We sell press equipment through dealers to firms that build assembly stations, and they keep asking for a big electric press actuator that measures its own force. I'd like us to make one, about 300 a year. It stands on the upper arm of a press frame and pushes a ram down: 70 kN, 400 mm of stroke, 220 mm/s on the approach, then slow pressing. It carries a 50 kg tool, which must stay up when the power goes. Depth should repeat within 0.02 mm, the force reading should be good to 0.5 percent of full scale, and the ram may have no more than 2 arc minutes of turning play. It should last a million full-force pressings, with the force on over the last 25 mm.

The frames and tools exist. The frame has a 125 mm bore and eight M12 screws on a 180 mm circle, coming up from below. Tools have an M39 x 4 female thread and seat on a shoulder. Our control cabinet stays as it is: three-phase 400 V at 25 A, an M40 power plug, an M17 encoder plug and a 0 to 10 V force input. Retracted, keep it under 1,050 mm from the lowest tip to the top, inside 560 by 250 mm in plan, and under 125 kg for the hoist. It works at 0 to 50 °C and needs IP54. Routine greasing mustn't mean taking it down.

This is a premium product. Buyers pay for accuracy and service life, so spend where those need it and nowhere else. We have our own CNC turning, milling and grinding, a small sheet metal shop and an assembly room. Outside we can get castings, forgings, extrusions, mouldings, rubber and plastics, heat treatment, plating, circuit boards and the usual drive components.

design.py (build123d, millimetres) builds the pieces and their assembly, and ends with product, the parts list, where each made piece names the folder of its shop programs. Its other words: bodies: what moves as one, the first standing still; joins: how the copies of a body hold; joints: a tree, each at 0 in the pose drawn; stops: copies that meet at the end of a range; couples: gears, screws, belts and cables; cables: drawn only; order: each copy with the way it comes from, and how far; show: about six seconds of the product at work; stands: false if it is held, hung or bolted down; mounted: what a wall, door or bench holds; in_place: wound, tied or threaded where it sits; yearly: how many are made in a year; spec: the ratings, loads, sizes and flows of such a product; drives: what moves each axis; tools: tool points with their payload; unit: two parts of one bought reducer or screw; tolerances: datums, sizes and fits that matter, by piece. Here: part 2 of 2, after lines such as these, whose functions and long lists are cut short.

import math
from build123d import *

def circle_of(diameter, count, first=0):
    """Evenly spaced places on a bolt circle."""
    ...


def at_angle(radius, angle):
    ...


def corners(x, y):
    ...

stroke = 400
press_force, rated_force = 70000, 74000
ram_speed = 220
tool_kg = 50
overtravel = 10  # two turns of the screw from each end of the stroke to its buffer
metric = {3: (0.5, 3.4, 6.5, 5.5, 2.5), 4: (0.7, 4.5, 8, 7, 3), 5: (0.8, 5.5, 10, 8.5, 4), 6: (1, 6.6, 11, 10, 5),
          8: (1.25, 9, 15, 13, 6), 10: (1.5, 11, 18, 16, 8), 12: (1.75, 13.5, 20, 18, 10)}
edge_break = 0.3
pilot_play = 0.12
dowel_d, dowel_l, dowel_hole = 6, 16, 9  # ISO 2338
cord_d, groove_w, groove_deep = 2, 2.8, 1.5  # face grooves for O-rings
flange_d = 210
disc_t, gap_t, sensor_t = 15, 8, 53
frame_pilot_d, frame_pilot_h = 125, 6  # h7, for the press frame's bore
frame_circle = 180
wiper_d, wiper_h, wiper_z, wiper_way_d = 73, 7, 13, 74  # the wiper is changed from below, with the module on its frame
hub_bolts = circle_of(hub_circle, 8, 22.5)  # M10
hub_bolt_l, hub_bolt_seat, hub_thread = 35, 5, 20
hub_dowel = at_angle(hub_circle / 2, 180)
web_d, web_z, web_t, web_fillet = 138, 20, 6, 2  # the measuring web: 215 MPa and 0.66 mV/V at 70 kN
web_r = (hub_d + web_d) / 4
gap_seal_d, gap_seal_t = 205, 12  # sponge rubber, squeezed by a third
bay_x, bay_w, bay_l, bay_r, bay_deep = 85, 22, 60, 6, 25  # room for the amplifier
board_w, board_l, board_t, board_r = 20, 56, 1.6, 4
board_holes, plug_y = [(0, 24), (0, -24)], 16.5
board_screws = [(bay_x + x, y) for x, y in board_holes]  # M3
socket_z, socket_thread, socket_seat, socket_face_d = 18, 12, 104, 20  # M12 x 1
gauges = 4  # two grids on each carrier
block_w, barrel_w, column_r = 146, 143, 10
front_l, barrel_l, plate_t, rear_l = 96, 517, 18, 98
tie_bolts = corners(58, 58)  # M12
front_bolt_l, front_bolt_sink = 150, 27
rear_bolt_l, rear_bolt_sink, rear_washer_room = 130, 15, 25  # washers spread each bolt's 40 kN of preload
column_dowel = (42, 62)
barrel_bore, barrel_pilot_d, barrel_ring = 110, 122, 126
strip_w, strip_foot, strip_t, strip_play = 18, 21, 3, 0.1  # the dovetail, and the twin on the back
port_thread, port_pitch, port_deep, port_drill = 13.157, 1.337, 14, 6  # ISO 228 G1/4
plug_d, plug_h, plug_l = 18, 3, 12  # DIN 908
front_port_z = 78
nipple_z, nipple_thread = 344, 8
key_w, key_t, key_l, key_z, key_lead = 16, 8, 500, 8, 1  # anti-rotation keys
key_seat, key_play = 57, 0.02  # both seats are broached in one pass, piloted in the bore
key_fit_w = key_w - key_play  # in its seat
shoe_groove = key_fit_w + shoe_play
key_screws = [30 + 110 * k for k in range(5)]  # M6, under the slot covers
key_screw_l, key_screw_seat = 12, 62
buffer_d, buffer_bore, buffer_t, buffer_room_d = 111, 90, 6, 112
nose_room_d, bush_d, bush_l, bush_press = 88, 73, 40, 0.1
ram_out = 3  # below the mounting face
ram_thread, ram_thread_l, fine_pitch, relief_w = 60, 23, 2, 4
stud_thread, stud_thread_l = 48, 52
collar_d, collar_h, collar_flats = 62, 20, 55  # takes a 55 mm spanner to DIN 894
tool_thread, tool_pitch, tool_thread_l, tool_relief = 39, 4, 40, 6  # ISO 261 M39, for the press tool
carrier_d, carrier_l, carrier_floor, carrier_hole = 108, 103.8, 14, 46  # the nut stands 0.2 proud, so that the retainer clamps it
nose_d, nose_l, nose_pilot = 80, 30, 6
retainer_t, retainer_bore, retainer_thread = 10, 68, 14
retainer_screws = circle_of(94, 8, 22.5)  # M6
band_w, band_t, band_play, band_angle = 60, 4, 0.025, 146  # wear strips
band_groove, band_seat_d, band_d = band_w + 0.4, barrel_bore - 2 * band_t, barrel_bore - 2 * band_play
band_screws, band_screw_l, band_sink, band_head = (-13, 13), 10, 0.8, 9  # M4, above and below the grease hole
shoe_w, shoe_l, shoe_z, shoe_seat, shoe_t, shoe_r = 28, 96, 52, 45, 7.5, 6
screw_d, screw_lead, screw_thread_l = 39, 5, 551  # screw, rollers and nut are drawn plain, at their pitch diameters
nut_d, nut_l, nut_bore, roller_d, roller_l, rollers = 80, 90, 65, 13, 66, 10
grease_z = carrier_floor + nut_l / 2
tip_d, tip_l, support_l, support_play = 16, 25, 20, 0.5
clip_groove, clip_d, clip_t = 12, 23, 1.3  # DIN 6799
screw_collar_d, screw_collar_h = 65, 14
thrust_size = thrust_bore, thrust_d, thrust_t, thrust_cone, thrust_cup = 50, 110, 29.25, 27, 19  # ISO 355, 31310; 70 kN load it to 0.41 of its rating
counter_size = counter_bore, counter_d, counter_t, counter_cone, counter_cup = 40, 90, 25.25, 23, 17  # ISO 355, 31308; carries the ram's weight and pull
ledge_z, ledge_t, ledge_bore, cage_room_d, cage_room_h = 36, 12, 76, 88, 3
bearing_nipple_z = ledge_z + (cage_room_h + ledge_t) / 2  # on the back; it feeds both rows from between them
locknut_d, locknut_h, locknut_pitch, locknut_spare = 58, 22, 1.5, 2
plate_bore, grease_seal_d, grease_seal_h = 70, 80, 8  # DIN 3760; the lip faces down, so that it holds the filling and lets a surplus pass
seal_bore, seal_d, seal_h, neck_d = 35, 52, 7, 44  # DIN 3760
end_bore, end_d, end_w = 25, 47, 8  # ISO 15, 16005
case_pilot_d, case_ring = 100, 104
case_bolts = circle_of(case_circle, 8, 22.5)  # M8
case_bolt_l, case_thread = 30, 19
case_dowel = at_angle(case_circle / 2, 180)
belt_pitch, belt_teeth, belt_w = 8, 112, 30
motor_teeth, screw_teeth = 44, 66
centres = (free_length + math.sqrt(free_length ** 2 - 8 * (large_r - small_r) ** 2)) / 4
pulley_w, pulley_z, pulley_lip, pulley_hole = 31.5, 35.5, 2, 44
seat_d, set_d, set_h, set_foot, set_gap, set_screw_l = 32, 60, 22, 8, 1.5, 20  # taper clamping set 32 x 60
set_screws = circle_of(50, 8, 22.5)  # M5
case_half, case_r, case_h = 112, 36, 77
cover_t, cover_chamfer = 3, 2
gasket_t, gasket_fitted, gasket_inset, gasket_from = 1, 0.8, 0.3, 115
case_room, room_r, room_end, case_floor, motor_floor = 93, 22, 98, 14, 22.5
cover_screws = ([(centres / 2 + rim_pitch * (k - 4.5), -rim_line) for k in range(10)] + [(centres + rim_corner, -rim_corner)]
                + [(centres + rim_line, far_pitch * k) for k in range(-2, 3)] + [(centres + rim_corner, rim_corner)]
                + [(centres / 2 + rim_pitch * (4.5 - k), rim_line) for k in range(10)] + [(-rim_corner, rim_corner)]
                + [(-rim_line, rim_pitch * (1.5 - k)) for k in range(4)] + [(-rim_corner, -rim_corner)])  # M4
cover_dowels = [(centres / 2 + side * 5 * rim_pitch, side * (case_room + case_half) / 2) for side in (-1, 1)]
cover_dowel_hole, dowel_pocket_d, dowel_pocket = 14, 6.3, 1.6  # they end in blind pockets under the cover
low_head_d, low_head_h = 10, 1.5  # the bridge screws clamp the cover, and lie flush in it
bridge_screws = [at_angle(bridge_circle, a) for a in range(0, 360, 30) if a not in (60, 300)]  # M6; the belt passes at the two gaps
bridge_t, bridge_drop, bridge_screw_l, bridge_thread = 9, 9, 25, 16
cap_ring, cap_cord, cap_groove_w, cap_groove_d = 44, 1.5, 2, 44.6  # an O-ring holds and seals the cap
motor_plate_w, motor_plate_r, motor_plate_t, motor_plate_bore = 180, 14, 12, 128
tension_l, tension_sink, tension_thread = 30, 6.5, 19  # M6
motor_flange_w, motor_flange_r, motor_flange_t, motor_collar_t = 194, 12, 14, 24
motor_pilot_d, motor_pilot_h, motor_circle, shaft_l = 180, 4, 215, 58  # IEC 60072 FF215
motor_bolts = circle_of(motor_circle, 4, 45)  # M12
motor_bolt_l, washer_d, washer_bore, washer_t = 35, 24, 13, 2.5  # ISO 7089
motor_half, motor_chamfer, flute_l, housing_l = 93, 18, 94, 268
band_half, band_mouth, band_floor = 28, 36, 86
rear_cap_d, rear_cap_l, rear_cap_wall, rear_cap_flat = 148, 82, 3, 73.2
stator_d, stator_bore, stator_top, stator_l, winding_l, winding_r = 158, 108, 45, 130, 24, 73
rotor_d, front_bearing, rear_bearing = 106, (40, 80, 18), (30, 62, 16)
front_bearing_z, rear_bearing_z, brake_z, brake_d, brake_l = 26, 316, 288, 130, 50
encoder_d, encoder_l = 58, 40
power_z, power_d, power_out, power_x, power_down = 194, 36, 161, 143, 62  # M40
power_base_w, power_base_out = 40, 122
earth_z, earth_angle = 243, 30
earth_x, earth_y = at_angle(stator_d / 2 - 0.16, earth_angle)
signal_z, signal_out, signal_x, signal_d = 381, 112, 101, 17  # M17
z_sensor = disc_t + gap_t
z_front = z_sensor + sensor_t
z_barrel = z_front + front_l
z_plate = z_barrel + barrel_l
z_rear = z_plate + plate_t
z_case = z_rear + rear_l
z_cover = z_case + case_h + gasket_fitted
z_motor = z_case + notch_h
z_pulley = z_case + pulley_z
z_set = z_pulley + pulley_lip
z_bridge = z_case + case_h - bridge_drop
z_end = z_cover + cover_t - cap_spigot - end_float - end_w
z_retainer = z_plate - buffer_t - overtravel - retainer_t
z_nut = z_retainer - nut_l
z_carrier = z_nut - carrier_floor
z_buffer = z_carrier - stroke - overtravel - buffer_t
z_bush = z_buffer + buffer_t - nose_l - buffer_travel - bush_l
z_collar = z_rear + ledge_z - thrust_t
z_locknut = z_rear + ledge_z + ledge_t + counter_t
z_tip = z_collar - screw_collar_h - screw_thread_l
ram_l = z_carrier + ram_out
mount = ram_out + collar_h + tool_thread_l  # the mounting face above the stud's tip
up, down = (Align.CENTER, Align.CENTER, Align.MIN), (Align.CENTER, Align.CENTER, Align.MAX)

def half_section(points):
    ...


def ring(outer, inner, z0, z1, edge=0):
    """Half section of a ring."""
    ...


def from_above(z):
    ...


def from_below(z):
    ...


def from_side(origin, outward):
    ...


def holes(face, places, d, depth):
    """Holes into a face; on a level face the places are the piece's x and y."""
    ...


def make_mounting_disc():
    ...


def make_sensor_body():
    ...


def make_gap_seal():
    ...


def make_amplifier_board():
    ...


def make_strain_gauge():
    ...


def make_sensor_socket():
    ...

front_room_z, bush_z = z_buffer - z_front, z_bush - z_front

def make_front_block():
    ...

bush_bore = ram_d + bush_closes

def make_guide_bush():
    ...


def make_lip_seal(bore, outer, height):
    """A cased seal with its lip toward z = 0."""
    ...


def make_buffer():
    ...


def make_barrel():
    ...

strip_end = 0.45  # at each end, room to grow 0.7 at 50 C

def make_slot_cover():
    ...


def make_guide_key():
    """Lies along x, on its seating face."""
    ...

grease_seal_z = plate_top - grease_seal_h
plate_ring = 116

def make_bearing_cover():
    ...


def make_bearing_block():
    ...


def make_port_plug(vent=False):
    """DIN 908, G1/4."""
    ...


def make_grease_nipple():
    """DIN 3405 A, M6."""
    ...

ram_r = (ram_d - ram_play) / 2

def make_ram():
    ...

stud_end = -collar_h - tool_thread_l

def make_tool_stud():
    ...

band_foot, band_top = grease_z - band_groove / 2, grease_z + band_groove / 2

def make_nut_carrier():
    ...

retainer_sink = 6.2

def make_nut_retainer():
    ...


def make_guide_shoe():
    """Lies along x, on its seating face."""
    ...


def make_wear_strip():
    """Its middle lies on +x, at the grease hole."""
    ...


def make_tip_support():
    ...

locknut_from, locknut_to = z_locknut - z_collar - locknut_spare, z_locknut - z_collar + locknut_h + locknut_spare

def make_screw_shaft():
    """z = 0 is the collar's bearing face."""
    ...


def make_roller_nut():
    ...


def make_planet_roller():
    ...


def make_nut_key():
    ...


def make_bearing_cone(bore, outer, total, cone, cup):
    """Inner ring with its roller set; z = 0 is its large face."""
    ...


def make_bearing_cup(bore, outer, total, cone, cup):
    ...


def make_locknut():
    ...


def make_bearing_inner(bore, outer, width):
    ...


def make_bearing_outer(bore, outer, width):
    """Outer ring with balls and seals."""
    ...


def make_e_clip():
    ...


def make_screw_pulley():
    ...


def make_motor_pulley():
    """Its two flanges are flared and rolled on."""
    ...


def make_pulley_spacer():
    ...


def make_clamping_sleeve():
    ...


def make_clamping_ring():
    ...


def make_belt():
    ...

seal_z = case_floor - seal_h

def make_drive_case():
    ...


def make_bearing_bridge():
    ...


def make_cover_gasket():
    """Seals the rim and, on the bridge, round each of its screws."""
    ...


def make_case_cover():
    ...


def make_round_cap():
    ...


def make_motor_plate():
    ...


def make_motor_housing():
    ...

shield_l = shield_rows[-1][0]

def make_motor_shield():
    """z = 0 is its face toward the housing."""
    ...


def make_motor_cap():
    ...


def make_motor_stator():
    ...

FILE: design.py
def make_motor_rotor():
    top, foot, end = -stator_top, -stator_top - stator_l, -housing_l - shield_l - 12
    front, rear, rear_z = front_bearing[0] / 2, rear_bearing[0] / 2, rear_bearing[2] - rear_bearing_z
    with BuildPart() as part:
        revolve(half_section([(0, shaft_l), (seat_d / 2, shaft_l, 1), (seat_d / 2, 0), (front, 0), (front, -front_bearing_z), (25, -front_bearing_z), (25, top), (rotor_d / 2, top),
                              (rotor_d / 2, foot), (22, foot), (22, brake_l - brake_z + 12), (50, brake_l - brake_z + 12), (50, brake_l - brake_z + 0.4), (18, brake_l - brake_z + 0.4),
                              (18, rear_z), (rear, rear_z), (rear, -rear_bearing_z - 2), (5, -rear_bearing_z - 2), (5, end), (0, end)]), Axis.Z)
    return part.part


def make_motor_brake():
    with BuildPart() as part:
        revolve(half_section([(21, 0), (brake_d / 2, 0), (brake_d / 2, 10), (55, 10), (55, brake_l, 1), (21, brake_l)]), Axis.Z)
    return part.part


def make_motor_encoder():
    with BuildPart() as part:
        revolve(half_section([(5.1, 0), (34, 0), (34, -3), (encoder_d / 2, -3), (encoder_d / 2, -encoder_l, 2), (0, -encoder_l), (0, -14), (5.1, -14)]), Axis.Z)
    return part.part


def make_earth_stud():
    with BuildPart() as part:
        revolve(half_section([(0, 0), (5, 0), (5, 1.5), (4, 1.5), (4, 5, 0.5), (0, 5)]), Axis.Z)
    return part.part


def make_power_socket():
    """Its origin lies on the motor's axis."""
    r, side = power_d / 2, Plane.YZ
    with BuildPart() as part:
        with BuildSketch(side.offset(band_floor)):
            RectangleRounded(power_base_w, power_base_w, 3)
        extrude(amount=power_base_out - band_floor)
        with BuildSketch(side.offset(band_floor)):
            Circle(r + 0.5)
        extrude(amount=power_out - band_floor)
        fillet(part.edges().group_by(Axis.X)[-1], 4)
        with Locations((power_x, 0, 0)):
            Cylinder(r - 0.5, power_down, align=down)
        with Locations((power_x, 0, 14 - power_down)):
            Torus(r, 1.8)
        holes(from_below(-power_down), [(power_x, 0)], 30, 14)
        with Locations((power_x, 0, 14 - power_down)):
            with PolarLocations(9, 6):
                Cylinder(1.7, 11, align=down)
    return part.part


def make_signal_socket():
    foot = rear_cap_d / 2 - 2
    with BuildPart() as part:
        with Locations((foot, 0, 0)):
            Box(signal_out - foot, 22, 26, align=(Align.MIN, Align.CENTER, Align.CENTER))
        chamfer(part.edges().group_by(Axis.X)[-1].filter_by(Axis.Y), 2)
        with Locations((signal_x, 0, 0)):
            Cylinder(signal_d / 2, 30, align=down)
        holes(from_below(-30), [(signal_x, 0)], 13, 9)
    return part.part


# ---- Standard parts

def make_cap_screw(size, length):
    """ISO 4762."""
    head, key = metric[size][3:]
    with BuildPart() as part:
        revolve(half_section([(0, -length), (size / 2, -length, min(0.12 * size, 0.6)), (size / 2, 0), (head / 2, 0), (head / 2, size, 0.09 * size), (0, size)]), Axis.Z)
        with BuildSketch(from_above(size)):
            RegularPolygon(key / 2, 6, major_radius=False)
        extrude(amount=-0.55 * size, mode=Mode.SUBTRACT)
    return part.part


def socket(z, key, depth):
    with BuildSketch(from_above(z)) as sketch:
        RegularPolygon(key / 2, 6, major_radius=False)
    extrude(sketch.sketch, amount=-depth, mode=Mode.SUBTRACT)


def make_button_screw(length):
    """ISO 7380, M4."""
    with BuildPart() as part:
        with BuildSketch(Plane.XZ):
            with BuildLine():
                Polyline((1.55, 2.2), (0, 2.2), (0, -length), (1.55, -length), (2, 0.5 - length), (2, 0), (3.8, 0), (3.8, 0.35))
                ThreePointArc((3.8, 0.35), (2.8, 1.45), (1.55, 2.2))
            make_face()
        revolve(axis=Axis.Z)
        socket(2.2, 2.5, 1.5)
    return part.part


def make_low_head_screw(length):
    """M6, with an ultra-low head."""
    with BuildPart() as part:
        revolve(half_section([(0, -length), (3, -length, 0.6), (3, 0), (low_head_d / 2, 0), (low_head_d / 2, low_head_h, edge_break), (0, low_head_h)]), Axis.Z)
        socket(low_head_h, 3, 2.5)
    return part.part


def make_countersunk_screw(length):
    """ISO 10642, M4."""
    with BuildPart() as part:
        revolve(half_section([(0, -length), (2, -length, 0.4), (2, 2 - band_head / 2), (band_head / 2, 0), (0, 0)]), Axis.Z)
        socket(0, 2.5, 1.7)
    return part.part


def make_washer():
    with BuildPart() as part:
        revolve(ring(washer_d, washer_bore, 0, washer_t), Axis.Z)
    return part.part


def make_dowel(length):
    with BuildPart() as part:
        revolve(ring(dowel_d, 0, 0, length, 0.6), Axis.Z)
    return part.part


def make_o_ring(bore, cord=cord_d):
    with BuildPart() as part:
        Torus((bore + cord) / 2, cord / 2)
    return part.part


def at(z, x=0, y=0, turn=0):
    """Upright, at a height above the mounting face."""
    return Pos(x, y, mount + z) * Rot(0, 0, turn)


def hung(z, x=0, y=0):
    return at(z, x, y) * Rot(180, 0, 0)


def facing(x, y, z, outward):
    return Location(from_side((x, y, mount + z), outward))


def point(x, y, z):
    return [x, y, mount + z]


z_shield = z_motor - housing_l
z_rear_cap = z_shield - shield_l
sides = (-1, 1)
ring_sink = groove_deep / 2
dowel_middles = [(z_sensor, hub_dowel), (z_front, column_dowel), (z_barrel, column_dowel), (z_case, case_dowel),
                 *[(z_case + case_h - cover_dowel_hole + dowel_l / 2, p) for p in cover_dowels]]

if __name__ == "__main__":
    dowel, nipple, strip_screw, cover_screw = make_dowel(dowel_l), make_grease_nipple(), make_countersunk_screw(band_screw_l), make_button_screw(10)
    key, cover_strip, shoe, strip, buffer = make_guide_key(), make_slot_cover(), make_guide_shoe(), make_wear_strip(), make_buffer()
    sleeve, clamp_ring = make_clamping_sleeve(), make_clamping_ring()
    gauge, roller, barrel_seal = make_strain_gauge(), make_planet_roller(), make_o_ring(barrel_ring)
    m3x6, m5x20, m6x12, m6x16 = (make_cap_screw(*s) for s in ((3, 6), (5, set_screw_l), (6, key_screw_l), (6, 16)))
    bridge_screw = make_low_head_screw(bridge_screw_l)
    case_bolt, hub_bolt, motor_bolt = make_cap_screw(8, case_bolt_l), make_cap_screw(10, hub_bolt_l), make_cap_screw(12, motor_bolt_l)
    front_bolt, rear_bolt, washer = make_cap_screw(12, front_bolt_l), make_cap_screw(12, rear_bolt_l), make_washer()
    assembly = Compound(children=[
        at(z_barrel) * make_barrel(),  # Barrel-1
        *[facing(0, s * key_seat, z_barrel + key_z, (0, -s, 0)) * key for s in sides],  # Guide key
        *[facing(0, s * key_screw_seat, z_barrel + key_z + z, (0, s, 0)) * m6x12 for s in sides for z in key_screws],  # Key screw, thread lock
        *[at(z_barrel + strip_end, 0, s * (barrel_w / 2 - strip_t), 90 - 90 * s) * cover_strip for s in sides],  # Slot cover
        facing(-barrel_w / 2, 0, z_barrel + nipple_z, (-1, 0, 0)) * nipple,  # Grease nipple-1
        facing(0, block_w / 2, z_rear + bearing_nipple_z, (0, 1, 0)) * nipple,  # Grease nipple-2
        at(z_front) * make_front_block(),  # Front block-1
        at(z_bush) * make_guide_bush(),  # Guide bush-1
        at(wiper_z) * make_lip_seal(2 * ram_r, wiper_d, wiper_h),  # Wiper-1
        *[at(z) * buffer for z in (z_buffer, z_plate - buffer_t)],  # Buffer
        *[at(z) * barrel_seal for z in (z_barrel - ring_sink, z_plate + ring_sink)],  # Barrel O-ring
        facing(0, -block_w / 2, z_front + front_port_z, (0, -1, 0)) * make_port_plug(),  # Port plug-1
        facing(0, -block_w / 2, z_plate + plate_t / 2, (0, -1, 0)) * make_port_plug(vent=True),  # Vent plug-1
        *[at(z - dowel_l / 2, *p) * dowel for z, p in dowel_middles],  # Dowel
        at(z_plate - 7, *column_dowel) * make_dowel(32),  # Long dowel-1
        at(z_sensor) * make_sensor_body(),  # Sensor body-1
        *[at(z_sensor + web_z, *at_angle(web_r, a), a) * gauge for a in range(45, 360, 360 // gauges)],  # Strain gauge
        hung(z_sensor + bay_deep, bay_x) * make_amplifier_board(),  # Amplifier board-1
        *[hung(z_sensor + bay_deep - board_t, *p) * m3x6 for p in board_screws],  # Board screw
        facing(socket_seat, 0, z_sensor + socket_z, (1, 0, 0)) * make_sensor_socket(),  # Sensor socket-1
        *[hung(z_sensor + front_bolt_sink, *p) * front_bolt for p in tie_bolts],  # Front tie bolt
        at(disc_t + (gap_t - gap_seal_t) / 2) * make_gap_seal(),  # Gap seal-1
        at(0) * make_mounting_disc(),  # Mounting disc-1
        *[hung(hub_bolt_seat, *p) * hub_bolt for p in hub_bolts],  # Hub bolt
        at(-ram_out) * make_ram(),  # Ram-1
        at(-ram_out) * make_tool_stud(),  # Tool stud-1
        at(z_carrier) * make_nut_carrier(),  # Nut carrier-1
        at(z_retainer) * make_nut_retainer(),  # Nut retainer-1
        *[at(z_retainer + retainer_t - retainer_sink, *p) * m6x16 for p in retainer_screws],  # Retainer screw, thread lock
        *[facing(0, s * shoe_seat, z_carrier + shoe_z, (0, s, 0)) * shoe for s in sides],  # Guide shoe
        *[at(z_carrier + grease_z, turn=a) * strip for a in (0, 180)],  # Wear strip
        *[facing(s * (band_d / 2 - band_sink), 0, z_carrier + grease_z + z, (s, 0, 0)) * strip_screw for s in (1, -1) for z in band_screws],  # Strip screw, thread lock
        at(z_nut) * make_roller_nut(),  # Roller nut-1
        *[at(z_nut + (nut_l - roller_l) / 2, *p) * roller for p in circle_of(screw_d + roller_d, rollers, 18)],  # Planet roller
        at(z_nut) * make_nut_key(),  # Nut key-1
        at(z_collar) * make_screw_shaft(),  # Screw shaft-1
        at(z_tip - support_l) * make_tip_support(),  # Tip support-1
        at(z_tip - support_l - 0.2 - clip_t) * make_e_clip(),  # Tip clip-1
        at(z_plate) * make_bearing_cover(),  # Bearing cover-1
        at(z_rear - ring_sink) * make_o_ring(plate_ring),  # Cover O-ring-1
        at(z_plate + grease_seal_z) * make_lip_seal(screw_collar_d, grease_seal_d, grease_seal_h),  # Grease seal-1
        at(z_collar) * make_bearing_cone(*thrust_size),  # Thrust bearing cone-1
        at(z_collar) * make_bearing_cup(*thrust_size),  # Thrust bearing cup-1
        hung(z_locknut) * make_bearing_cone(*counter_size),  # Counter bearing cone-1
        hung(z_locknut) * make_bearing_cup(*counter_size),  # Counter bearing cup-1
        at(z_locknut) * make_locknut(),  # Locknut-1
        at(z_rear) * make_bearing_block(),  # Bearing block-1
        at(z_case + seal_z) * make_lip_seal(seal_bore, seal_d, seal_h),  # Shaft seal-1
        *[hung(z_case - rear_bolt_sink, *p) * washer for p in tie_bolts],  # Tie bolt washer
        *[at(z_case - rear_bolt_sink, *p) * rear_bolt for p in tie_bolts],  # Rear tie bolt
        at(z_case - ring_sink) * make_o_ring(case_ring),  # Case O-ring-1
        at(z_case) * make_drive_case(),  # Drive case-1
        *[at(z_case + case_floor, *p) * case_bolt for p in case_bolts],  # Case bolt
        at(z_case + motor_floor, centres) * make_motor_plate(),  # Motor plate-1
        *[hung(z_motor - motor_flange_t, centres + x, y) * washer for x, y in motor_bolts],  # Motor washer
        *[hung(z_motor - motor_flange_t - washer_t, centres + x, y) * motor_bolt for x, y in motor_bolts],  # Motor bolt
        facing(centres + case_half - tension_sink, 0, z_case + motor_floor + motor_plate_t / 2, (1, 0, 0)) * make_cap_screw(6, tension_l),  # Tension screw, thread lock-1
        at(z_motor, centres) * make_motor_housing(),  # Motor housing-1
        at(z_shield, centres) * make_motor_shield(),  # Motor rear shield-1
        at(z_rear_cap, centres) * make_motor_cap(),  # Motor rear cap-1
        at(z_motor, centres) * make_motor_stator(),  # Motor stator-1
        at(z_motor, centres) * make_motor_rotor(),  # Motor rotor-1
        at(z_motor - front_bearing_z, centres) * make_bearing_inner(*front_bearing),  # Motor front bearing inner-1
        at(z_motor - front_bearing_z, centres) * make_bearing_outer(*front_bearing),  # Motor front bearing outer-1
        at(z_motor - rear_bearing_z, centres) * make_bearing_inner(*rear_bearing),  # Motor rear bearing inner-1
        at(z_motor - rear_bearing_z, centres) * make_bearing_outer(*rear_bearing),  # Motor rear bearing outer-1
        at(z_motor - brake_z, centres) * make_motor_brake(),  # Holding brake-1
        at(z_rear_cap, centres) * make_motor_encoder(),  # Motor encoder-1
        facing(centres + earth_x, earth_y, z_motor - earth_z, (*at_angle(-1, earth_angle), 0)) * make_earth_stud(),  # Earth stud-1
        at(z_motor - power_z, centres) * make_power_socket(),  # Power socket-1
        at(z_motor - signal_z, centres) * make_signal_socket(),  # Encoder socket-1
        at(z_motor, centres) * make_pulley_spacer(),  # Pulley spacer-1
        at(z_pulley) * make_screw_pulley(),  # Screw pulley-1
        at(z_pulley, centres) * make_motor_pulley(),  # Motor pulley-1
        *[at(z_set, x) * sleeve for x in (0, centres)],  # Clamping sleeve
        *[at(z_set, x) * clamp_ring for x in (0, centres)],  # Clamping ring
        *[at(z_set + set_h, c + x, y) * m5x20 for c in (0, centres) for x, y in set_screws],  # Clamping screw
        at(z_pulley + (pulley_w - belt_w) / 2) * make_belt(),  # Toothed belt-1
        at(z_bridge) * make_bearing_bridge(),  # Bearing bridge-1
        at(z_end) * make_bearing_inner(end_bore, end_d, end_w),  # End bearing inner-1
        at(z_end) * make_bearing_outer(end_bore, end_d, end_w),  # End bearing outer-1
        *[at(z_cover + cover_t - low_head_h, *p) * bridge_screw for p in bridge_screws],  # Bridge screw
        at(z_cover - (gasket_t + gasket_fitted) / 2) * make_cover_gasket(),  # Cover gasket-1
        at(z_cover) * make_case_cover(),  # Case cover-1
        *[at(z_cover + cover_t, *p) * cover_screw for p in cover_screws],  # Cover screw
        at(z_cover + cover_t) * make_round_cap(),  # Round cap-1
        at(z_cover + cover_t - cap_groove_w / 2) * make_o_ring(cap_ring, cap_cord),  # Cap O-ring-1
    ])


def made(name, material, finish, **more):
    return {name: {"folder": name.lower().replace(" ", "_"), "material": material, "finish": finish, **more}}


def bought(name, what, finish=None, grams=None, **more):
    return {name: {"bought": what, **({"finish": finish} if finish else {}), **({"grams": grams} if grams else {}), **more}}


def thread(male, d, pitch, z0, z1, x=0, y=0):
    return {"male": male, "d": d, "pitch": pitch, "from": [x, y, z0], "to": [x, y, z1]}


def copies(name, first, last):
    return [f"{name}-{k}" for k in range(first, last + 1)]


def put(names, way, travel):
    return {"put": [names] if isinstance(names, str) else names, "from": way, "travel": travel}


def held(datums, *features):
    return {"general": "ISO 2768-mK", "datums": [list(p) for p in datums], "features": list(features)}


def fit(d, z, size):
    return {"at": [d / 2, 0, z], "size": size}


def dowelled(place, z):
    return {"at": [*place, z], "size": "H7", "position": 0.06}


def placed(x, y, z, within):
    return {"at": [x, y, z], "place": within}


def lead(d, finish, *through):
    return {"d": d, "finish": finish, "through": list(through)}


def in_motor(x, y, z, way):
    return ["frame", point(centres + x, y, z_motor + z), way]


def in_sensor(x, y, z, way):
    return ["frame", point(x, y, z_sensor + z), way]


def along_web(angle, z):
    return in_sensor(*at_angle(web_r, angle), z, [*at_angle(1, angle + 90), 0])


plug_z, plug_pins, socket_root = bay_deep - board_t - 4, [1.25 * (k - 1.5) for k in range(4)], band_floor + 2
above, below, left, right, front, back = [0, 0, 1], [0, 0, -1], [-1, 0, 0], [1, 0, 0], [0, -1, 0], [0, 1, 0]
motor = "synchronous servo motor 400 V, 51 N m, 142 N m peak, 4000 rpm, with 24 V holding brake 53 N m and multi-turn absolute encoder"
roller_screw = "planetary roller screw 39 x 5, one-piece nut without play (oversize rollers), load ratings 129 kN dynamic and 269 kN static, machined ends"
thrust_bearing, counter_bearing = "tapered roller bearing 31310, 50 x 110 x 29.25", "tapered roller bearing 31308, 40 x 90 x 25.25"
end_bearing = "ball bearing 16005-2RS, 25 x 47 x 8"
pulley = "timing pulley {}-8M-30 to ISO 13050, hobbed, {}, bored 60 H8, balanced"
clamping_set = "taper clamping set 32 x 60, slit, 400 N m"
motor_parts = ["Motor housing-1", "Motor rear shield-1", "Motor rear cap-1", "Motor stator-1", "Motor rotor-1", "Motor front bearing inner-1", "Motor front bearing outer-1",
               "Motor rear bearing inner-1", "Motor rear bearing outer-1", "Holding brake-1", "Motor encoder-1", "Earth stud-1", "Power socket-1", "Encoder socket-1"]
alloy, tempered = "aluminium 6061-T6", "alloy steel 42CrMo4"
silver, black, steel = "#c3c5c8 anodised aluminium", "#2b2b2b paint", "#8f9193 steel"

product = {
    "name": "Electromechanical press module (servo press actuator), 70 kN, 400 mm stroke",
    "yearly": 300,
    "pieces": {
        **made("Barrel", "aluminium 6063-T6", "#d0d1d4 anodised aluminium"),
        **made("Guide key", tempered, "steel"),
        **made("Slot cover", "PVC", "#bfc0c2 plastic"),
        **made("Front block", alloy, silver),
        **made("Guide bush", "phosphor bronze", "bronze"),
        **made("Buffer", "rubber NBR", "black rubber"),
        **made("Sensor body", tempered, steel),
        **made("Amplifier board", "FR4", "green plastic"),
        **made("Gap seal", "foam", "#1e1e1e rubber"),
        **made("Mounting disc", tempered, steel),
        **made("Ram", "steel C45", "chrome", threads=[thread(True, ram_thread, fine_pitch, ram_l - ram_thread_l + relief_w, ram_l), thread(False, stud_thread, fine_pitch, 0, stud_thread_l)]),
        **made("Tool stud", tempered, steel, threads=[thread(True, stud_thread, fine_pitch, relief_w, stud_thread_l), thread(True, tool_thread, tool_pitch, stud_end, -collar_h - tool_relief)]),
        **made("Nut carrier", tempered, "steel", threads=[thread(False, ram_thread, fine_pitch, nose_pilot - nose_l + 2, -relief_w)]),
        **made("Nut retainer", "steel C45", "steel"),
        **made("Guide shoe", "phosphor bronze", "bronze"),
        **made("Wear strip", "acetal (POM)", "blue plastic"),
        **made("Tip support", "acetal (POM)", "white plastic"),
        **made("Bearing cover", alloy, silver),
        **made("Bearing block", alloy, silver),
        **made("Drive case", alloy, "#babcbf anodised aluminium"),
        **made("Motor plate", "mild steel S235", "zinc steel"),
        **made("Pulley spacer", "steel C45", "blackened steel"),
        **made("Bearing bridge", alloy, silver),
        **made("Cover gasket", "rubber NBR", "#9a9c9e rubber"),
        **made("Case cover", "aluminium 5052-H32", "#babcbf anodised aluminium"),
        **made("Round cap", alloy, "#9a9c9e anodised aluminium"),
        **bought("Motor housing", motor, black, 7600, material="aluminium"),
        **bought("Motor rear shield", motor, black, 2900, material="aluminium"),
        **bought("Motor rear cap", motor, "#202020 paint", 700, material="aluminium"),
        **bought("Motor stator", motor, "copper", 12000, material="steel"),
        **bought("Motor rotor", motor, "steel", 10500, material="steel"),
        **bought("Motor front bearing inner", motor, "steel", 110, material="steel"),
        **bought("Motor front bearing outer", motor, "steel", 260, material="steel"),
        **bought("Motor rear bearing inner", motor, "steel", 60, material="steel"),
        **bought("Motor rear bearing outer", motor, "steel", 140, material="steel"),
        **bought("Holding brake", motor, "zinc steel", 3100, material="steel"),
        **bought("Motor encoder", motor, "grey plastic", 250, material="aluminium"),
        **bought("Earth stud", motor, "brass", 2.5, material="brass"),
        **bought("Power socket", motor, "#5c5c5c paint", 300, material="zinc"),
        **bought("Encoder socket", motor, "#5c5c5c paint", 80, material="zinc"),
        **bought("Screw shaft", roller_screw, "steel", 7000, material="hardened steel",
                 threads=[thread(True, counter_bore, locknut_pitch, locknut_from, locknut_to)]),
        **bought("Roller nut", roller_screw, "steel", 1550, material="hardened steel"),
        **bought("Planet roller", roller_screw, "steel", 64, material="hardened steel"),
        **bought("Nut key", "parallel key DIN 6885 A 10 x 8 x 22", "steel", 12, material="steel"),
        **bought("Tip clip", "DIN6799 12"),
        **bought("Thrust bearing cone", thrust_bearing, "steel", 790, material="hardened steel"),
        **bought("Thrust bearing cup", thrust_bearing, "steel", 420, material="hardened steel"),
        **bought("Counter bearing cone", counter_bearing, "steel", 460, material="hardened steel"),
        **bought("Counter bearing cup", counter_bearing, "steel", 260, material="hardened steel"),
        **bought("End bearing inner", end_bearing, "steel", 20, material="hardened steel"),
        **bought("End bearing outer", end_bearing, "steel", 40, material="hardened steel"),
        **bought("Locknut", "precision locknut M40 x 1.5, self-locking", "blackened steel", 230, material="steel", threads=[thread(False, counter_bore, locknut_pitch, 0, locknut_h)]),
        **bought("Clamping sleeve", clamping_set, "steel", 160, material="steel", threads=[thread(False, 5, metric[5][0], 0, set_foot, *p) for p in set_screws]),
        **bought("Clamping ring", clamping_set, "steel", 180, material="steel"),
        **bought("Screw pulley", pulley.format(screw_teeth, "no flanges"), "blackened steel", 3300, material="steel C45"),
        **bought("Motor pulley", pulley.format(motor_teeth, "two flanges"), "blackened steel", 2000, material="steel C45"),
        **bought("Toothed belt", "toothed belt 896-8M-30, 8 mm pitch, carbon cords", "black rubber", 130, material="rubber"),
        **bought("Wiper", "cased rod wiper seal 63 x 73 x 7, polyurethane", "blue rubber", 20, material="rubber"),
        **bought("Shaft seal", "radial shaft seal DIN 3760 A 35 x 52 x 7, NBR", "black rubber", 15, material="rubber NBR"),
        **bought("Grease seal", "radial shaft seal DIN 3760 A 65 x 80 x 8, NBR", "black rubber", 25, material="rubber NBR"),
        **bought("Cap O-ring", f"ORING {cap_ring}x{cap_cord}"),
        **bought("Barrel O-ring", f"ORING {barrel_ring}x{cord_d}"),
        **bought("Cover O-ring", f"ORING {plate_ring}x{cord_d}"),
        **bought("Case O-ring", f"ORING {case_ring}x{cord_d}"),
        **bought("Port plug", "screw plug DIN 908 G1/4 with seal", "zinc steel", 15, material="steel", threads=[thread(True, port_thread, port_pitch, 0, -plug_l)]),
        **bought("Vent plug", "vent plug G1/4 with sintered filter, hexagon socket", "zinc steel", 14, material="steel", threads=[thread(True, port_thread, port_pitch, 0, -plug_l)]),
        **bought("Grease nipple", "grease nipple DIN 3405 A M6", "zinc steel", 2, material="steel", threads=[thread(True, 6, 1, 0, -6)]),
        **bought("Strain gauge", "foil strain gauge, two grids of 1000 ohm, modulus-compensated for steel, encapsulated", "amber plastic", 0.1, material="polyimide"),
        **bought("Sensor socket", "sealed 4-pin sensor socket, 30 V 1 A, with leads and a 5-way plug, M12 x 1 mounting thread", "nickel", 12, material="brass",
                 threads=[thread(True, socket_thread, 1, 0, -8)]),
        **bought("Dowel", f"ISO2338 {dowel_d}x{dowel_l}"),
        **bought("Long dowel", f"ISO2338 {dowel_d}x32"),
        **bought("Board screw", "ISO4762 M3x6"),
        **bought("Cover screw", "ISO7380 M4x10", "stainless steel"),
        **bought("Strip screw, thread lock", f"ISO10642 M4x{band_screw_l}"),
        **bought("Clamping screw", f"ISO4762 M5x{set_screw_l}"),
        **bought("Key screw, thread lock", f"ISO4762 M6x{key_screw_l}"),
        **bought("Retainer screw, thread lock", "ISO4762 M6x16"),
        **bought("Bridge screw", f"ultra-low head socket screw M6 x {bridge_screw_l}, head {low_head_d} x {low_head_h}, stainless A2", "stainless steel", 5.5, material="stainless steel",
                 threads=[thread(True, 6, metric[6][0], 0, -bridge_screw_l)]),
        **bought("Tension screw, thread lock", f"ISO4762 M6x{tension_l}"),
        **bought("Case bolt", f"ISO4762 M8x{case_bolt_l}"),
        **bought("Hub bolt", f"ISO4762 M10x{hub_bolt_l}"),
        **bought("Motor bolt", f"ISO4762 M12x{motor_bolt_l}", "zinc steel"),
        **bought("Motor washer", "ISO7089 M12", "zinc steel"),
        **bought("Front tie bolt", f"ISO4762 M12x{front_bolt_l}"),
        **bought("Tie bolt washer", "ISO7089 M12"),
        **bought("Rear tie bolt", f"ISO4762 M12x{rear_bolt_l}"),
    },
    # The rollers spin and orbit in their nut, and the tip support turns freely on the screw: each is listed with the body that carries it
    "bodies": {
        "frame": ["Barrel-1"],
        "ram": ["Ram-1", "Tool stud-1", "Nut carrier-1", "Nut retainer-1", "Roller nut-1", "Nut key-1", *copies("Planet roller", 1, rollers), *copies("Retainer screw, thread lock", 1, 8),
                *copies("Guide shoe", 1, 2), *copies("Wear strip", 1, 2), *copies("Strip screw, thread lock", 1, 4)],
        "screw": ["Screw shaft-1", "Tip support-1", "Tip clip-1", "Thrust bearing cone-1", "Counter bearing cone-1", "Locknut-1", "Screw pulley-1", "Clamping sleeve-1",
                  "Clamping ring-1", *copies("Clamping screw", 1, 8), "End bearing inner-1"],
        "rotor": ["Motor rotor-1", "Motor front bearing inner-1", "Motor rear bearing inner-1", "Pulley spacer-1", "Motor pulley-1", "Clamping sleeve-2", "Clamping ring-2",
                  *copies("Clamping screw", 9, 16)],
    },

    "joins": [
        ["Guide bush-1", "Front block-1", "press"], ["Shaft seal-1", "Drive case-1", "press"], ["Grease seal-1", "Bearing cover-1", "press"],
        ["Wiper-1", "Mounting disc-1", "press"],  # its drag, about 40 N, is all that it adds to the force reading
        ["Buffer-1", "Front block-1", "glue"], ["Buffer-2", "Bearing cover-1", "glue"], ["Cap O-ring-1", "Round cap-1", "press"], ["Cap O-ring-1", "Case cover-1", "press"],
        ["End bearing inner-1", "Screw shaft-1", "press"], ["Thrust bearing cone-1", "Screw shaft-1", "press"],  # j5 and k5 fits, drawn size on size
        ["Nut key-1", "Roller nut-1", "press"],
        ["Dowel-1", "Sensor body-1", "press"], ["Dowel-2", "Front block-1", "press"], ["Dowel-3", "Front block-1", "press"], ["Dowel-4", "Bearing block-1", "press"],
        ["Dowel-5", "Drive case-1", "press"], ["Dowel-6", "Drive case-1", "press"], ["Long dowel-1", "Barrel-1", "press"],
        *[[name, "Sensor body-1", "glue"] for name in copies("Strain gauge", 1, gauges)],
        *[[name, "Nut carrier-1", "glue"] for name in copies("Guide shoe", 1, 2)],
        ["Ram-1", "Nut carrier-1", "glue"], ["Tool stud-1", "Ram-1", "glue"],  # screwed against a shoulder, with thread lock
        ["Clamping sleeve-1", "Screw shaft-1", "clamp"], ["Clamping ring-1", "Screw pulley-1", "clamp"],
        ["Clamping sleeve-2", "Motor rotor-1", "clamp"], ["Clamping ring-2", "Motor pulley-1", "clamp"],
    ],
    "joints": [
        {"name": "ram", "type": "slide", "on": "frame", "moves": "ram", "at": point(0, 0, z_carrier), "axis": below, "range": [-overtravel, stroke + overtravel]},
        {"name": "screw", "type": "hinge", "on": "frame", "moves": "screw", "at": point(0, 0, z_rear + ledge_z), "axis": above},
        {"name": "motor", "type": "hinge", "on": "frame", "moves": "rotor", "at": point(centres, 0, z_motor), "axis": above},
    ],
    "stops": [{"joint": "ram", "at": -overtravel, "between": ["Nut retainer-1", "Buffer-2"]}, {"joint": "ram", "at": stroke + overtravel, "between": ["Nut carrier-1", "Buffer-1"]}],
    "couples": [
        {"follows": "screw", "drive": "ram", "ratio": 360 / screw_lead, "between": ["Screw shaft-1", "Roller nut-1"], "unit": True},
        {"follows": "motor", "drive": "screw", "ratio": screw_teeth / motor_teeth, "between": ["Motor pulley-1", "Screw pulley-1"], "belt": "Toothed belt-1"},
    ],
    # 51 N m x 1.5 x 0.97 x 0.8 on a 5 mm lead give 74 kN; the converter limits the peak.
    "drives": [{"joint": "ram", "by": ["Motor stator-1", "Motor rotor-1"], "rated": rated_force, "peak": 80000, "speed": ram_speed, "brake": True}],
    "tools": [{"on": "Tool stud-1", "at": point(0, 0, stud_end - ram_out), "payload_kg": tool_kg}],
    # Rails, all from the control box (3 x 200 to 400 V, 25 A), whose cables end at the three sockets:
    #   converter output, 400 V, 35 A at 70 kN and 40 A at the peak, and earth: M40 power socket, 4 x 6 mm2, to the stator and its housing.
    #   24 V, 1.2 A, switched by the converter's brake output: M40 power socket, to the holding brake.
    #   12 V, 0.1 A, from the converter's encoder input: M17 encoder socket, to the encoder and the winding's temperature sensor.
    #   24 V, 20 mA: sensor socket, to the amplifier board, which feeds the bridge with 10 V and gives the analogue input 2.5 V at no load and 8.4 V at 70 kN.
    #     It reads from 25 kN of pull to 88 kN of push. Its trimmer balances the bridge once, before the disc goes on; the controller tares, and holds the calibration factor.
    # The stop button acts in the control box: safe torque off on two channels, then the brake closes.
    "cables": [
        *[lead(4.5, "black rubber", in_motor(socket_root, y, 6 - power_z, left), in_motor(winding_r - 1, y, 6 - power_z, left)) for y in (-6, 0, 6)],
        lead(3, "green rubber", in_motor(socket_root, 6, -5 - power_z, left), in_motor(74, 12, -14 - power_z, [-0.3, 0.5, -1]), in_motor(*at_angle(stator_d / 2 - 3.5, earth_angle), 3 - earth_z, below)),
        *[lead(1.5, colour, in_motor(socket_root, y, -8 - power_z, left), in_motor(76, y, -18 - power_z, below), in_motor(72, y, -238, [-0.3, 0, -1]), in_motor(54, y, -256, left))
          for y, colour in ((-3, "red rubber"), (0, "blue rubber"))],
        lead(4, "green rubber", in_motor(rear_cap_d / 2, 0, -signal_z, left), in_motor(50, 0, 13 - signal_z, [-1, 0, 1.5]), in_motor(encoder_d / 2, 0, 26 - signal_z, left)),
        *[lead(1, colour, in_sensor(socket_seat - 8, x, socket_z, left), in_sensor(bay_x + 2 + x, -5, 11, [-0.3, -1, -0.6]), in_sensor(bay_x + x, -plug_y, plug_z, above))
          for x, colour in zip(plug_pins, ("brown rubber", "blue rubber", "black rubber", "white rubber"))],
        lead(1.5, "grey rubber", in_sensor(bay_x + 1.5, plug_y, plug_z, below), in_sensor(bay_x - 2, 5, 8, [-1, -1, 0]), in_sensor(72, 0, 8, left),
             along_web(9, 11), along_web(30, web_z - 3), along_web(43, web_z - 1)),
        *[lead(1, "grey rubber", along_web(a + 2, web_z - 1), along_web(a + 45, web_z - 3), along_web(a + 88, web_z - 1)) for a in (45, 135, 225)],
    ],
    "order": [
        {"put": ["Barrel-1"]},
        # The barrel lies on its side, so that each key slides in on the floor of its seat and rests there for its screws.
        put("Guide key-1", above, 520), put(copies("Key screw, thread lock", 1, 5), front, 30),
        put("Guide key-2", above, 520), put(copies("Key screw, thread lock", 6, 10), back, 30), put(copies("Slot cover", 1, 2), above, 530),
        put("Grease nipple-1", left, 20),
        {"group": "front block", "steps": [
            {"put": ["Front block-1"]}, put("Guide bush-1", above, 110), put("Buffer-1", above, 45), put("Barrel O-ring-1", above, 15),
            put("Dowel-3", above, 20), put("Dowel-2", below, 20), put("Port plug-1", front, 20)]},
        put("@front block", below, 30),
        {"group": "force sensor", "steps": [
            {"put": ["Sensor body-1"]}, put(copies("Strain gauge", 1, gauges), below, 30), put("Amplifier board-1", below, 40), put(copies("Board screw", 1, 2), below, 45),
            put("Sensor socket-1", right, 20), put("Dowel-1", below, 20)]},
        put("@force sensor", below, 30), put(copies("Front tie bolt", 1, 4), below, 190),
        {"group": "disc", "steps": [{"put": ["Mounting disc-1"]}, put("Gap seal-1", above, 25)]},
        put("@disc", below, 30), put(copies("Hub bolt", 1, 8), below, 55),
        {"group": "ram", "steps": [
            {"put": ["Screw shaft-1", "Roller nut-1", *copies("Planet roller", 1, rollers)]}, put("Nut key-1", right, 20), put("Nut carrier-1", below, 560),
            put("Nut retainer-1", above, 230), put(copies("Retainer screw, thread lock", 1, 8), above, 30), put("Tip support-1", below, 35), put("Tip clip-1", left, 30),
            put("Ram-1", below, 460), put("Guide shoe-1", front, 20), put("Guide shoe-2", back, 20),  # each shoe on the side of its own key; they cure in a gauge that stands for the bore and its keys
            put("Wear strip-1", right, 50), put(copies("Strip screw, thread lock", 1, 2), right, 20),
            put("Wear strip-2", left, 50), put(copies("Strip screw, thread lock", 3, 4), left, 20)]},
        put("@ram", above, 720), put("Tool stud-1", below, 70), put("Wiper-1", below, 90), put("Long dowel-1", above, 20),
        {"group": "bearing cover", "steps": [
            {"put": ["Bearing cover-1"]}, put("Buffer-2", below, 20), put("Barrel O-ring-2", below, 15), put("Cover O-ring-1", above, 15), put("Grease seal-1", above, 15),
            put("Vent plug-1", front, 20)]},
        put("@bearing cover", above, 210), put(["Thrust bearing cone-1", "Thrust bearing cup-1"], above, 180),
        put("Bearing block-1", above, 190), put(["Counter bearing cone-1", "Counter bearing cup-1"], above, 140), put("Locknut-1", above, 115),
        # The tie bolts are tightened with the ram drawn in, so that the block centres on the screw.
        put(copies("Tie bolt washer", 1, 4), above, 30), put(copies("Rear tie bolt", 1, 4), above, 160),
        put("Grease nipple-2", back, 20), put("Case O-ring-1", above, 90), put("Dowel-4", above, 20),
        {"group": "drive case", "steps": [{"put": ["Drive case-1"]}, put(copies("Dowel", 5, 6), above, 20)]},
        put("@drive case", above, 90), put(copies("Case bolt", 1, 8), above, 100), put("Shaft seal-1", above, 85), put("Motor plate-1", above, 65),
        put(motor_parts, below, 90),
        *[{"put": [name], "path": [[0, 0, -40], [x / 2, y / 2, 0]]} for kind in ("Motor washer", "Motor bolt") for name, (x, y) in zip(copies(kind, 1, 4), motor_bolts)],
        {"group": "screw pulley", "steps": [
            {"put": ["Screw pulley-1"]}, put(["Clamping sleeve-1", "Clamping ring-1"], above, 40), put(copies("Clamping screw", 1, 8), above, 40)]},
        put("@screw pulley", above, 65), put("Pulley spacer-1", above, 70),
        # The belt is looped round the flanged pulley, and goes down with it over the screw pulley.
        {"group": "motor pulley", "steps": [
            {"put": ["Motor pulley-1"]}, put(["Clamping sleeve-2", "Clamping ring-2"], above, 40), put(copies("Clamping screw", 9, 16), above, 40),
            {"put": ["Toothed belt-1"], "in_place": "wound"}]},
        put("@motor pulley", above, 70),
        put("Tension screw, thread lock-1", right, 45),
        put("Bearing bridge-1", above, 20), put(["End bearing inner-1", "End bearing outer-1"], above, 20),
        put("Cover gasket-1", above, 20), put("Case cover-1", above, 20),
        # The bridge screws are tightened first, to 3.5 N m.
        put(copies("Bridge screw", 1, len(bridge_screws)), above, 35), put(copies("Cover screw", 1, len(cover_screws)), above, 20),
        {"group": "cap", "steps": [{"put": ["Round cap-1"]}, put("Cap O-ring-1", below, 10)]}, put("@cap", above, 15),
    ],
    # Fast approach, slow pressing, a short hold, fast return.
    "show": [{"move": {"ram": 370}, "seconds": 1.9}, {"move": {"ram": stroke}, "seconds": 1.5, "steady": True}, {"move": {"ram": stroke}, "seconds": 0.6},
             {"move": {"ram": 0}, "seconds": 2}],
    "tolerances": {
        "Barrel": held([(barrel_w / 2 - 5, 0, 0), (barrel_pilot_d / 2, 0, 3)],
                       *[fit(barrel_pilot_d, z, "H7") for z in (3, barrel_l - 3)], *[dowelled(column_dowel, z) for z in (3, barrel_l - 3)],
                       fit(barrel_bore, barrel_l / 2, "H7"), *[placed(x, y, barrel_l / 2 - 50, 0.02) for x, y in corners(key_w / 2, key_seat - 1)]),
        "Guide key": held([(key_l / 2 + 50, 0, 0), (key_l / 2, key_fit_w / 2, key_t / 2)], *[placed(key_l / 2, s * key_fit_w / 2, key_t / 2, 0.005) for s in sides]),
        "Wear strip": held([(band_seat_d / 2, 0, band_w / 3)], *[{"at": [d / 2, 0, band_w / 3 + 3], "size": [-0.02, 0.02]} for d in (band_seat_d, band_d)]),
        "Nut carrier": held([(nut_d / 2 - 5, 0, carrier_floor), (nut_d / 2, 0, band_foot)], fit(nut_d, band_foot, "H7"), fit(band_seat_d, band_foot + 5, "h7")),
        "Front block": held([(block_w / 2 - 3, 0, front_l), ((barrel_pilot_d - pilot_play) / 2, 0, front_l + 2)],
                            fit(barrel_pilot_d - pilot_play, front_l + 2, "h7"), fit(bush_d, bush_z + bush_l / 2, "H7"), dowelled(column_dowel, front_l - 3)),
        "Guide bush": held([((bush_bore + bush_d) / 4, 0, 0), ((bush_d + bush_press) / 2, 0, bush_l / 2)], fit(bush_d + bush_press, bush_l / 2, "h6"), fit(bush_bore, bush_l / 2, "H7")),
        "Bearing cover": held([(block_w / 2 - 3, 0, 0), ((barrel_pilot_d - pilot_play) / 2, 0, -2)], fit(barrel_pilot_d - pilot_play, -2, "h7"), dowelled(column_dowel, plate_t / 2),
                              fit(grease_seal_d, plate_t, "H8")),
        "Bearing block": held([(block_w / 2 - 3, 0, 0), (thrust_d / 2, 0, ledge_z - 10)], fit(thrust_d, ledge_z - 10, "H7"),
                              {**fit(counter_d, ledge_z + ledge_t + 10, "H7"), "position": 0.05}, placed(thrust_d / 2 - 5, 0, ledge_z, 0.1), placed(block_w / 2 - 3, 0, rear_l, 0.1)),
        "Drive case": held([(0, case_room, 0), (case_pilot_d / 2, 0, 3)], fit(case_pilot_d, 3, "H7"), fit(seal_d, seal_z + seal_h / 2, "H8"), placed(0, case_half - 1, case_h, 0.1)),
        "Mounting disc": held([(flange_d / 2 - 3, 0, 0), (frame_pilot_d / 2, 0, -3)], fit(frame_pilot_d, -3, "h7"), fit(wiper_d, wiper_z + wiper_h / 2, "H8")),
        "Guide shoe": held([(0, 0, 0), (0, shoe_groove / 2, shoe_t - 1)], *[placed(0, s * shoe_groove / 2, shoe_t - 1, 0.01) for s in sides]),  # within this band, fitted to its key
    },
    "stands": False,
    "mounted": ["Mounting disc-1"],
    "spec": {"grams": 112000, "volts": 400, "ip": 54, "celsius": [0, 50],
             "mates": [["Mounting disc-1", f"PCD {frame_circle}"], ["Tool stud-1", f"M{tool_thread}x{tool_pitch}"]],
             "loads": [{"on": "Tool stud-1", "newtons": press_force, "way": above, "at": point(0, 0, stud_end - ram_out)}],  # the tool bears on the collar
             "work": [{"drive": "ram", "by": "motor", "out": "ram", "travel": stroke, "newtons": press_force, "rated": rated_force}]},
}
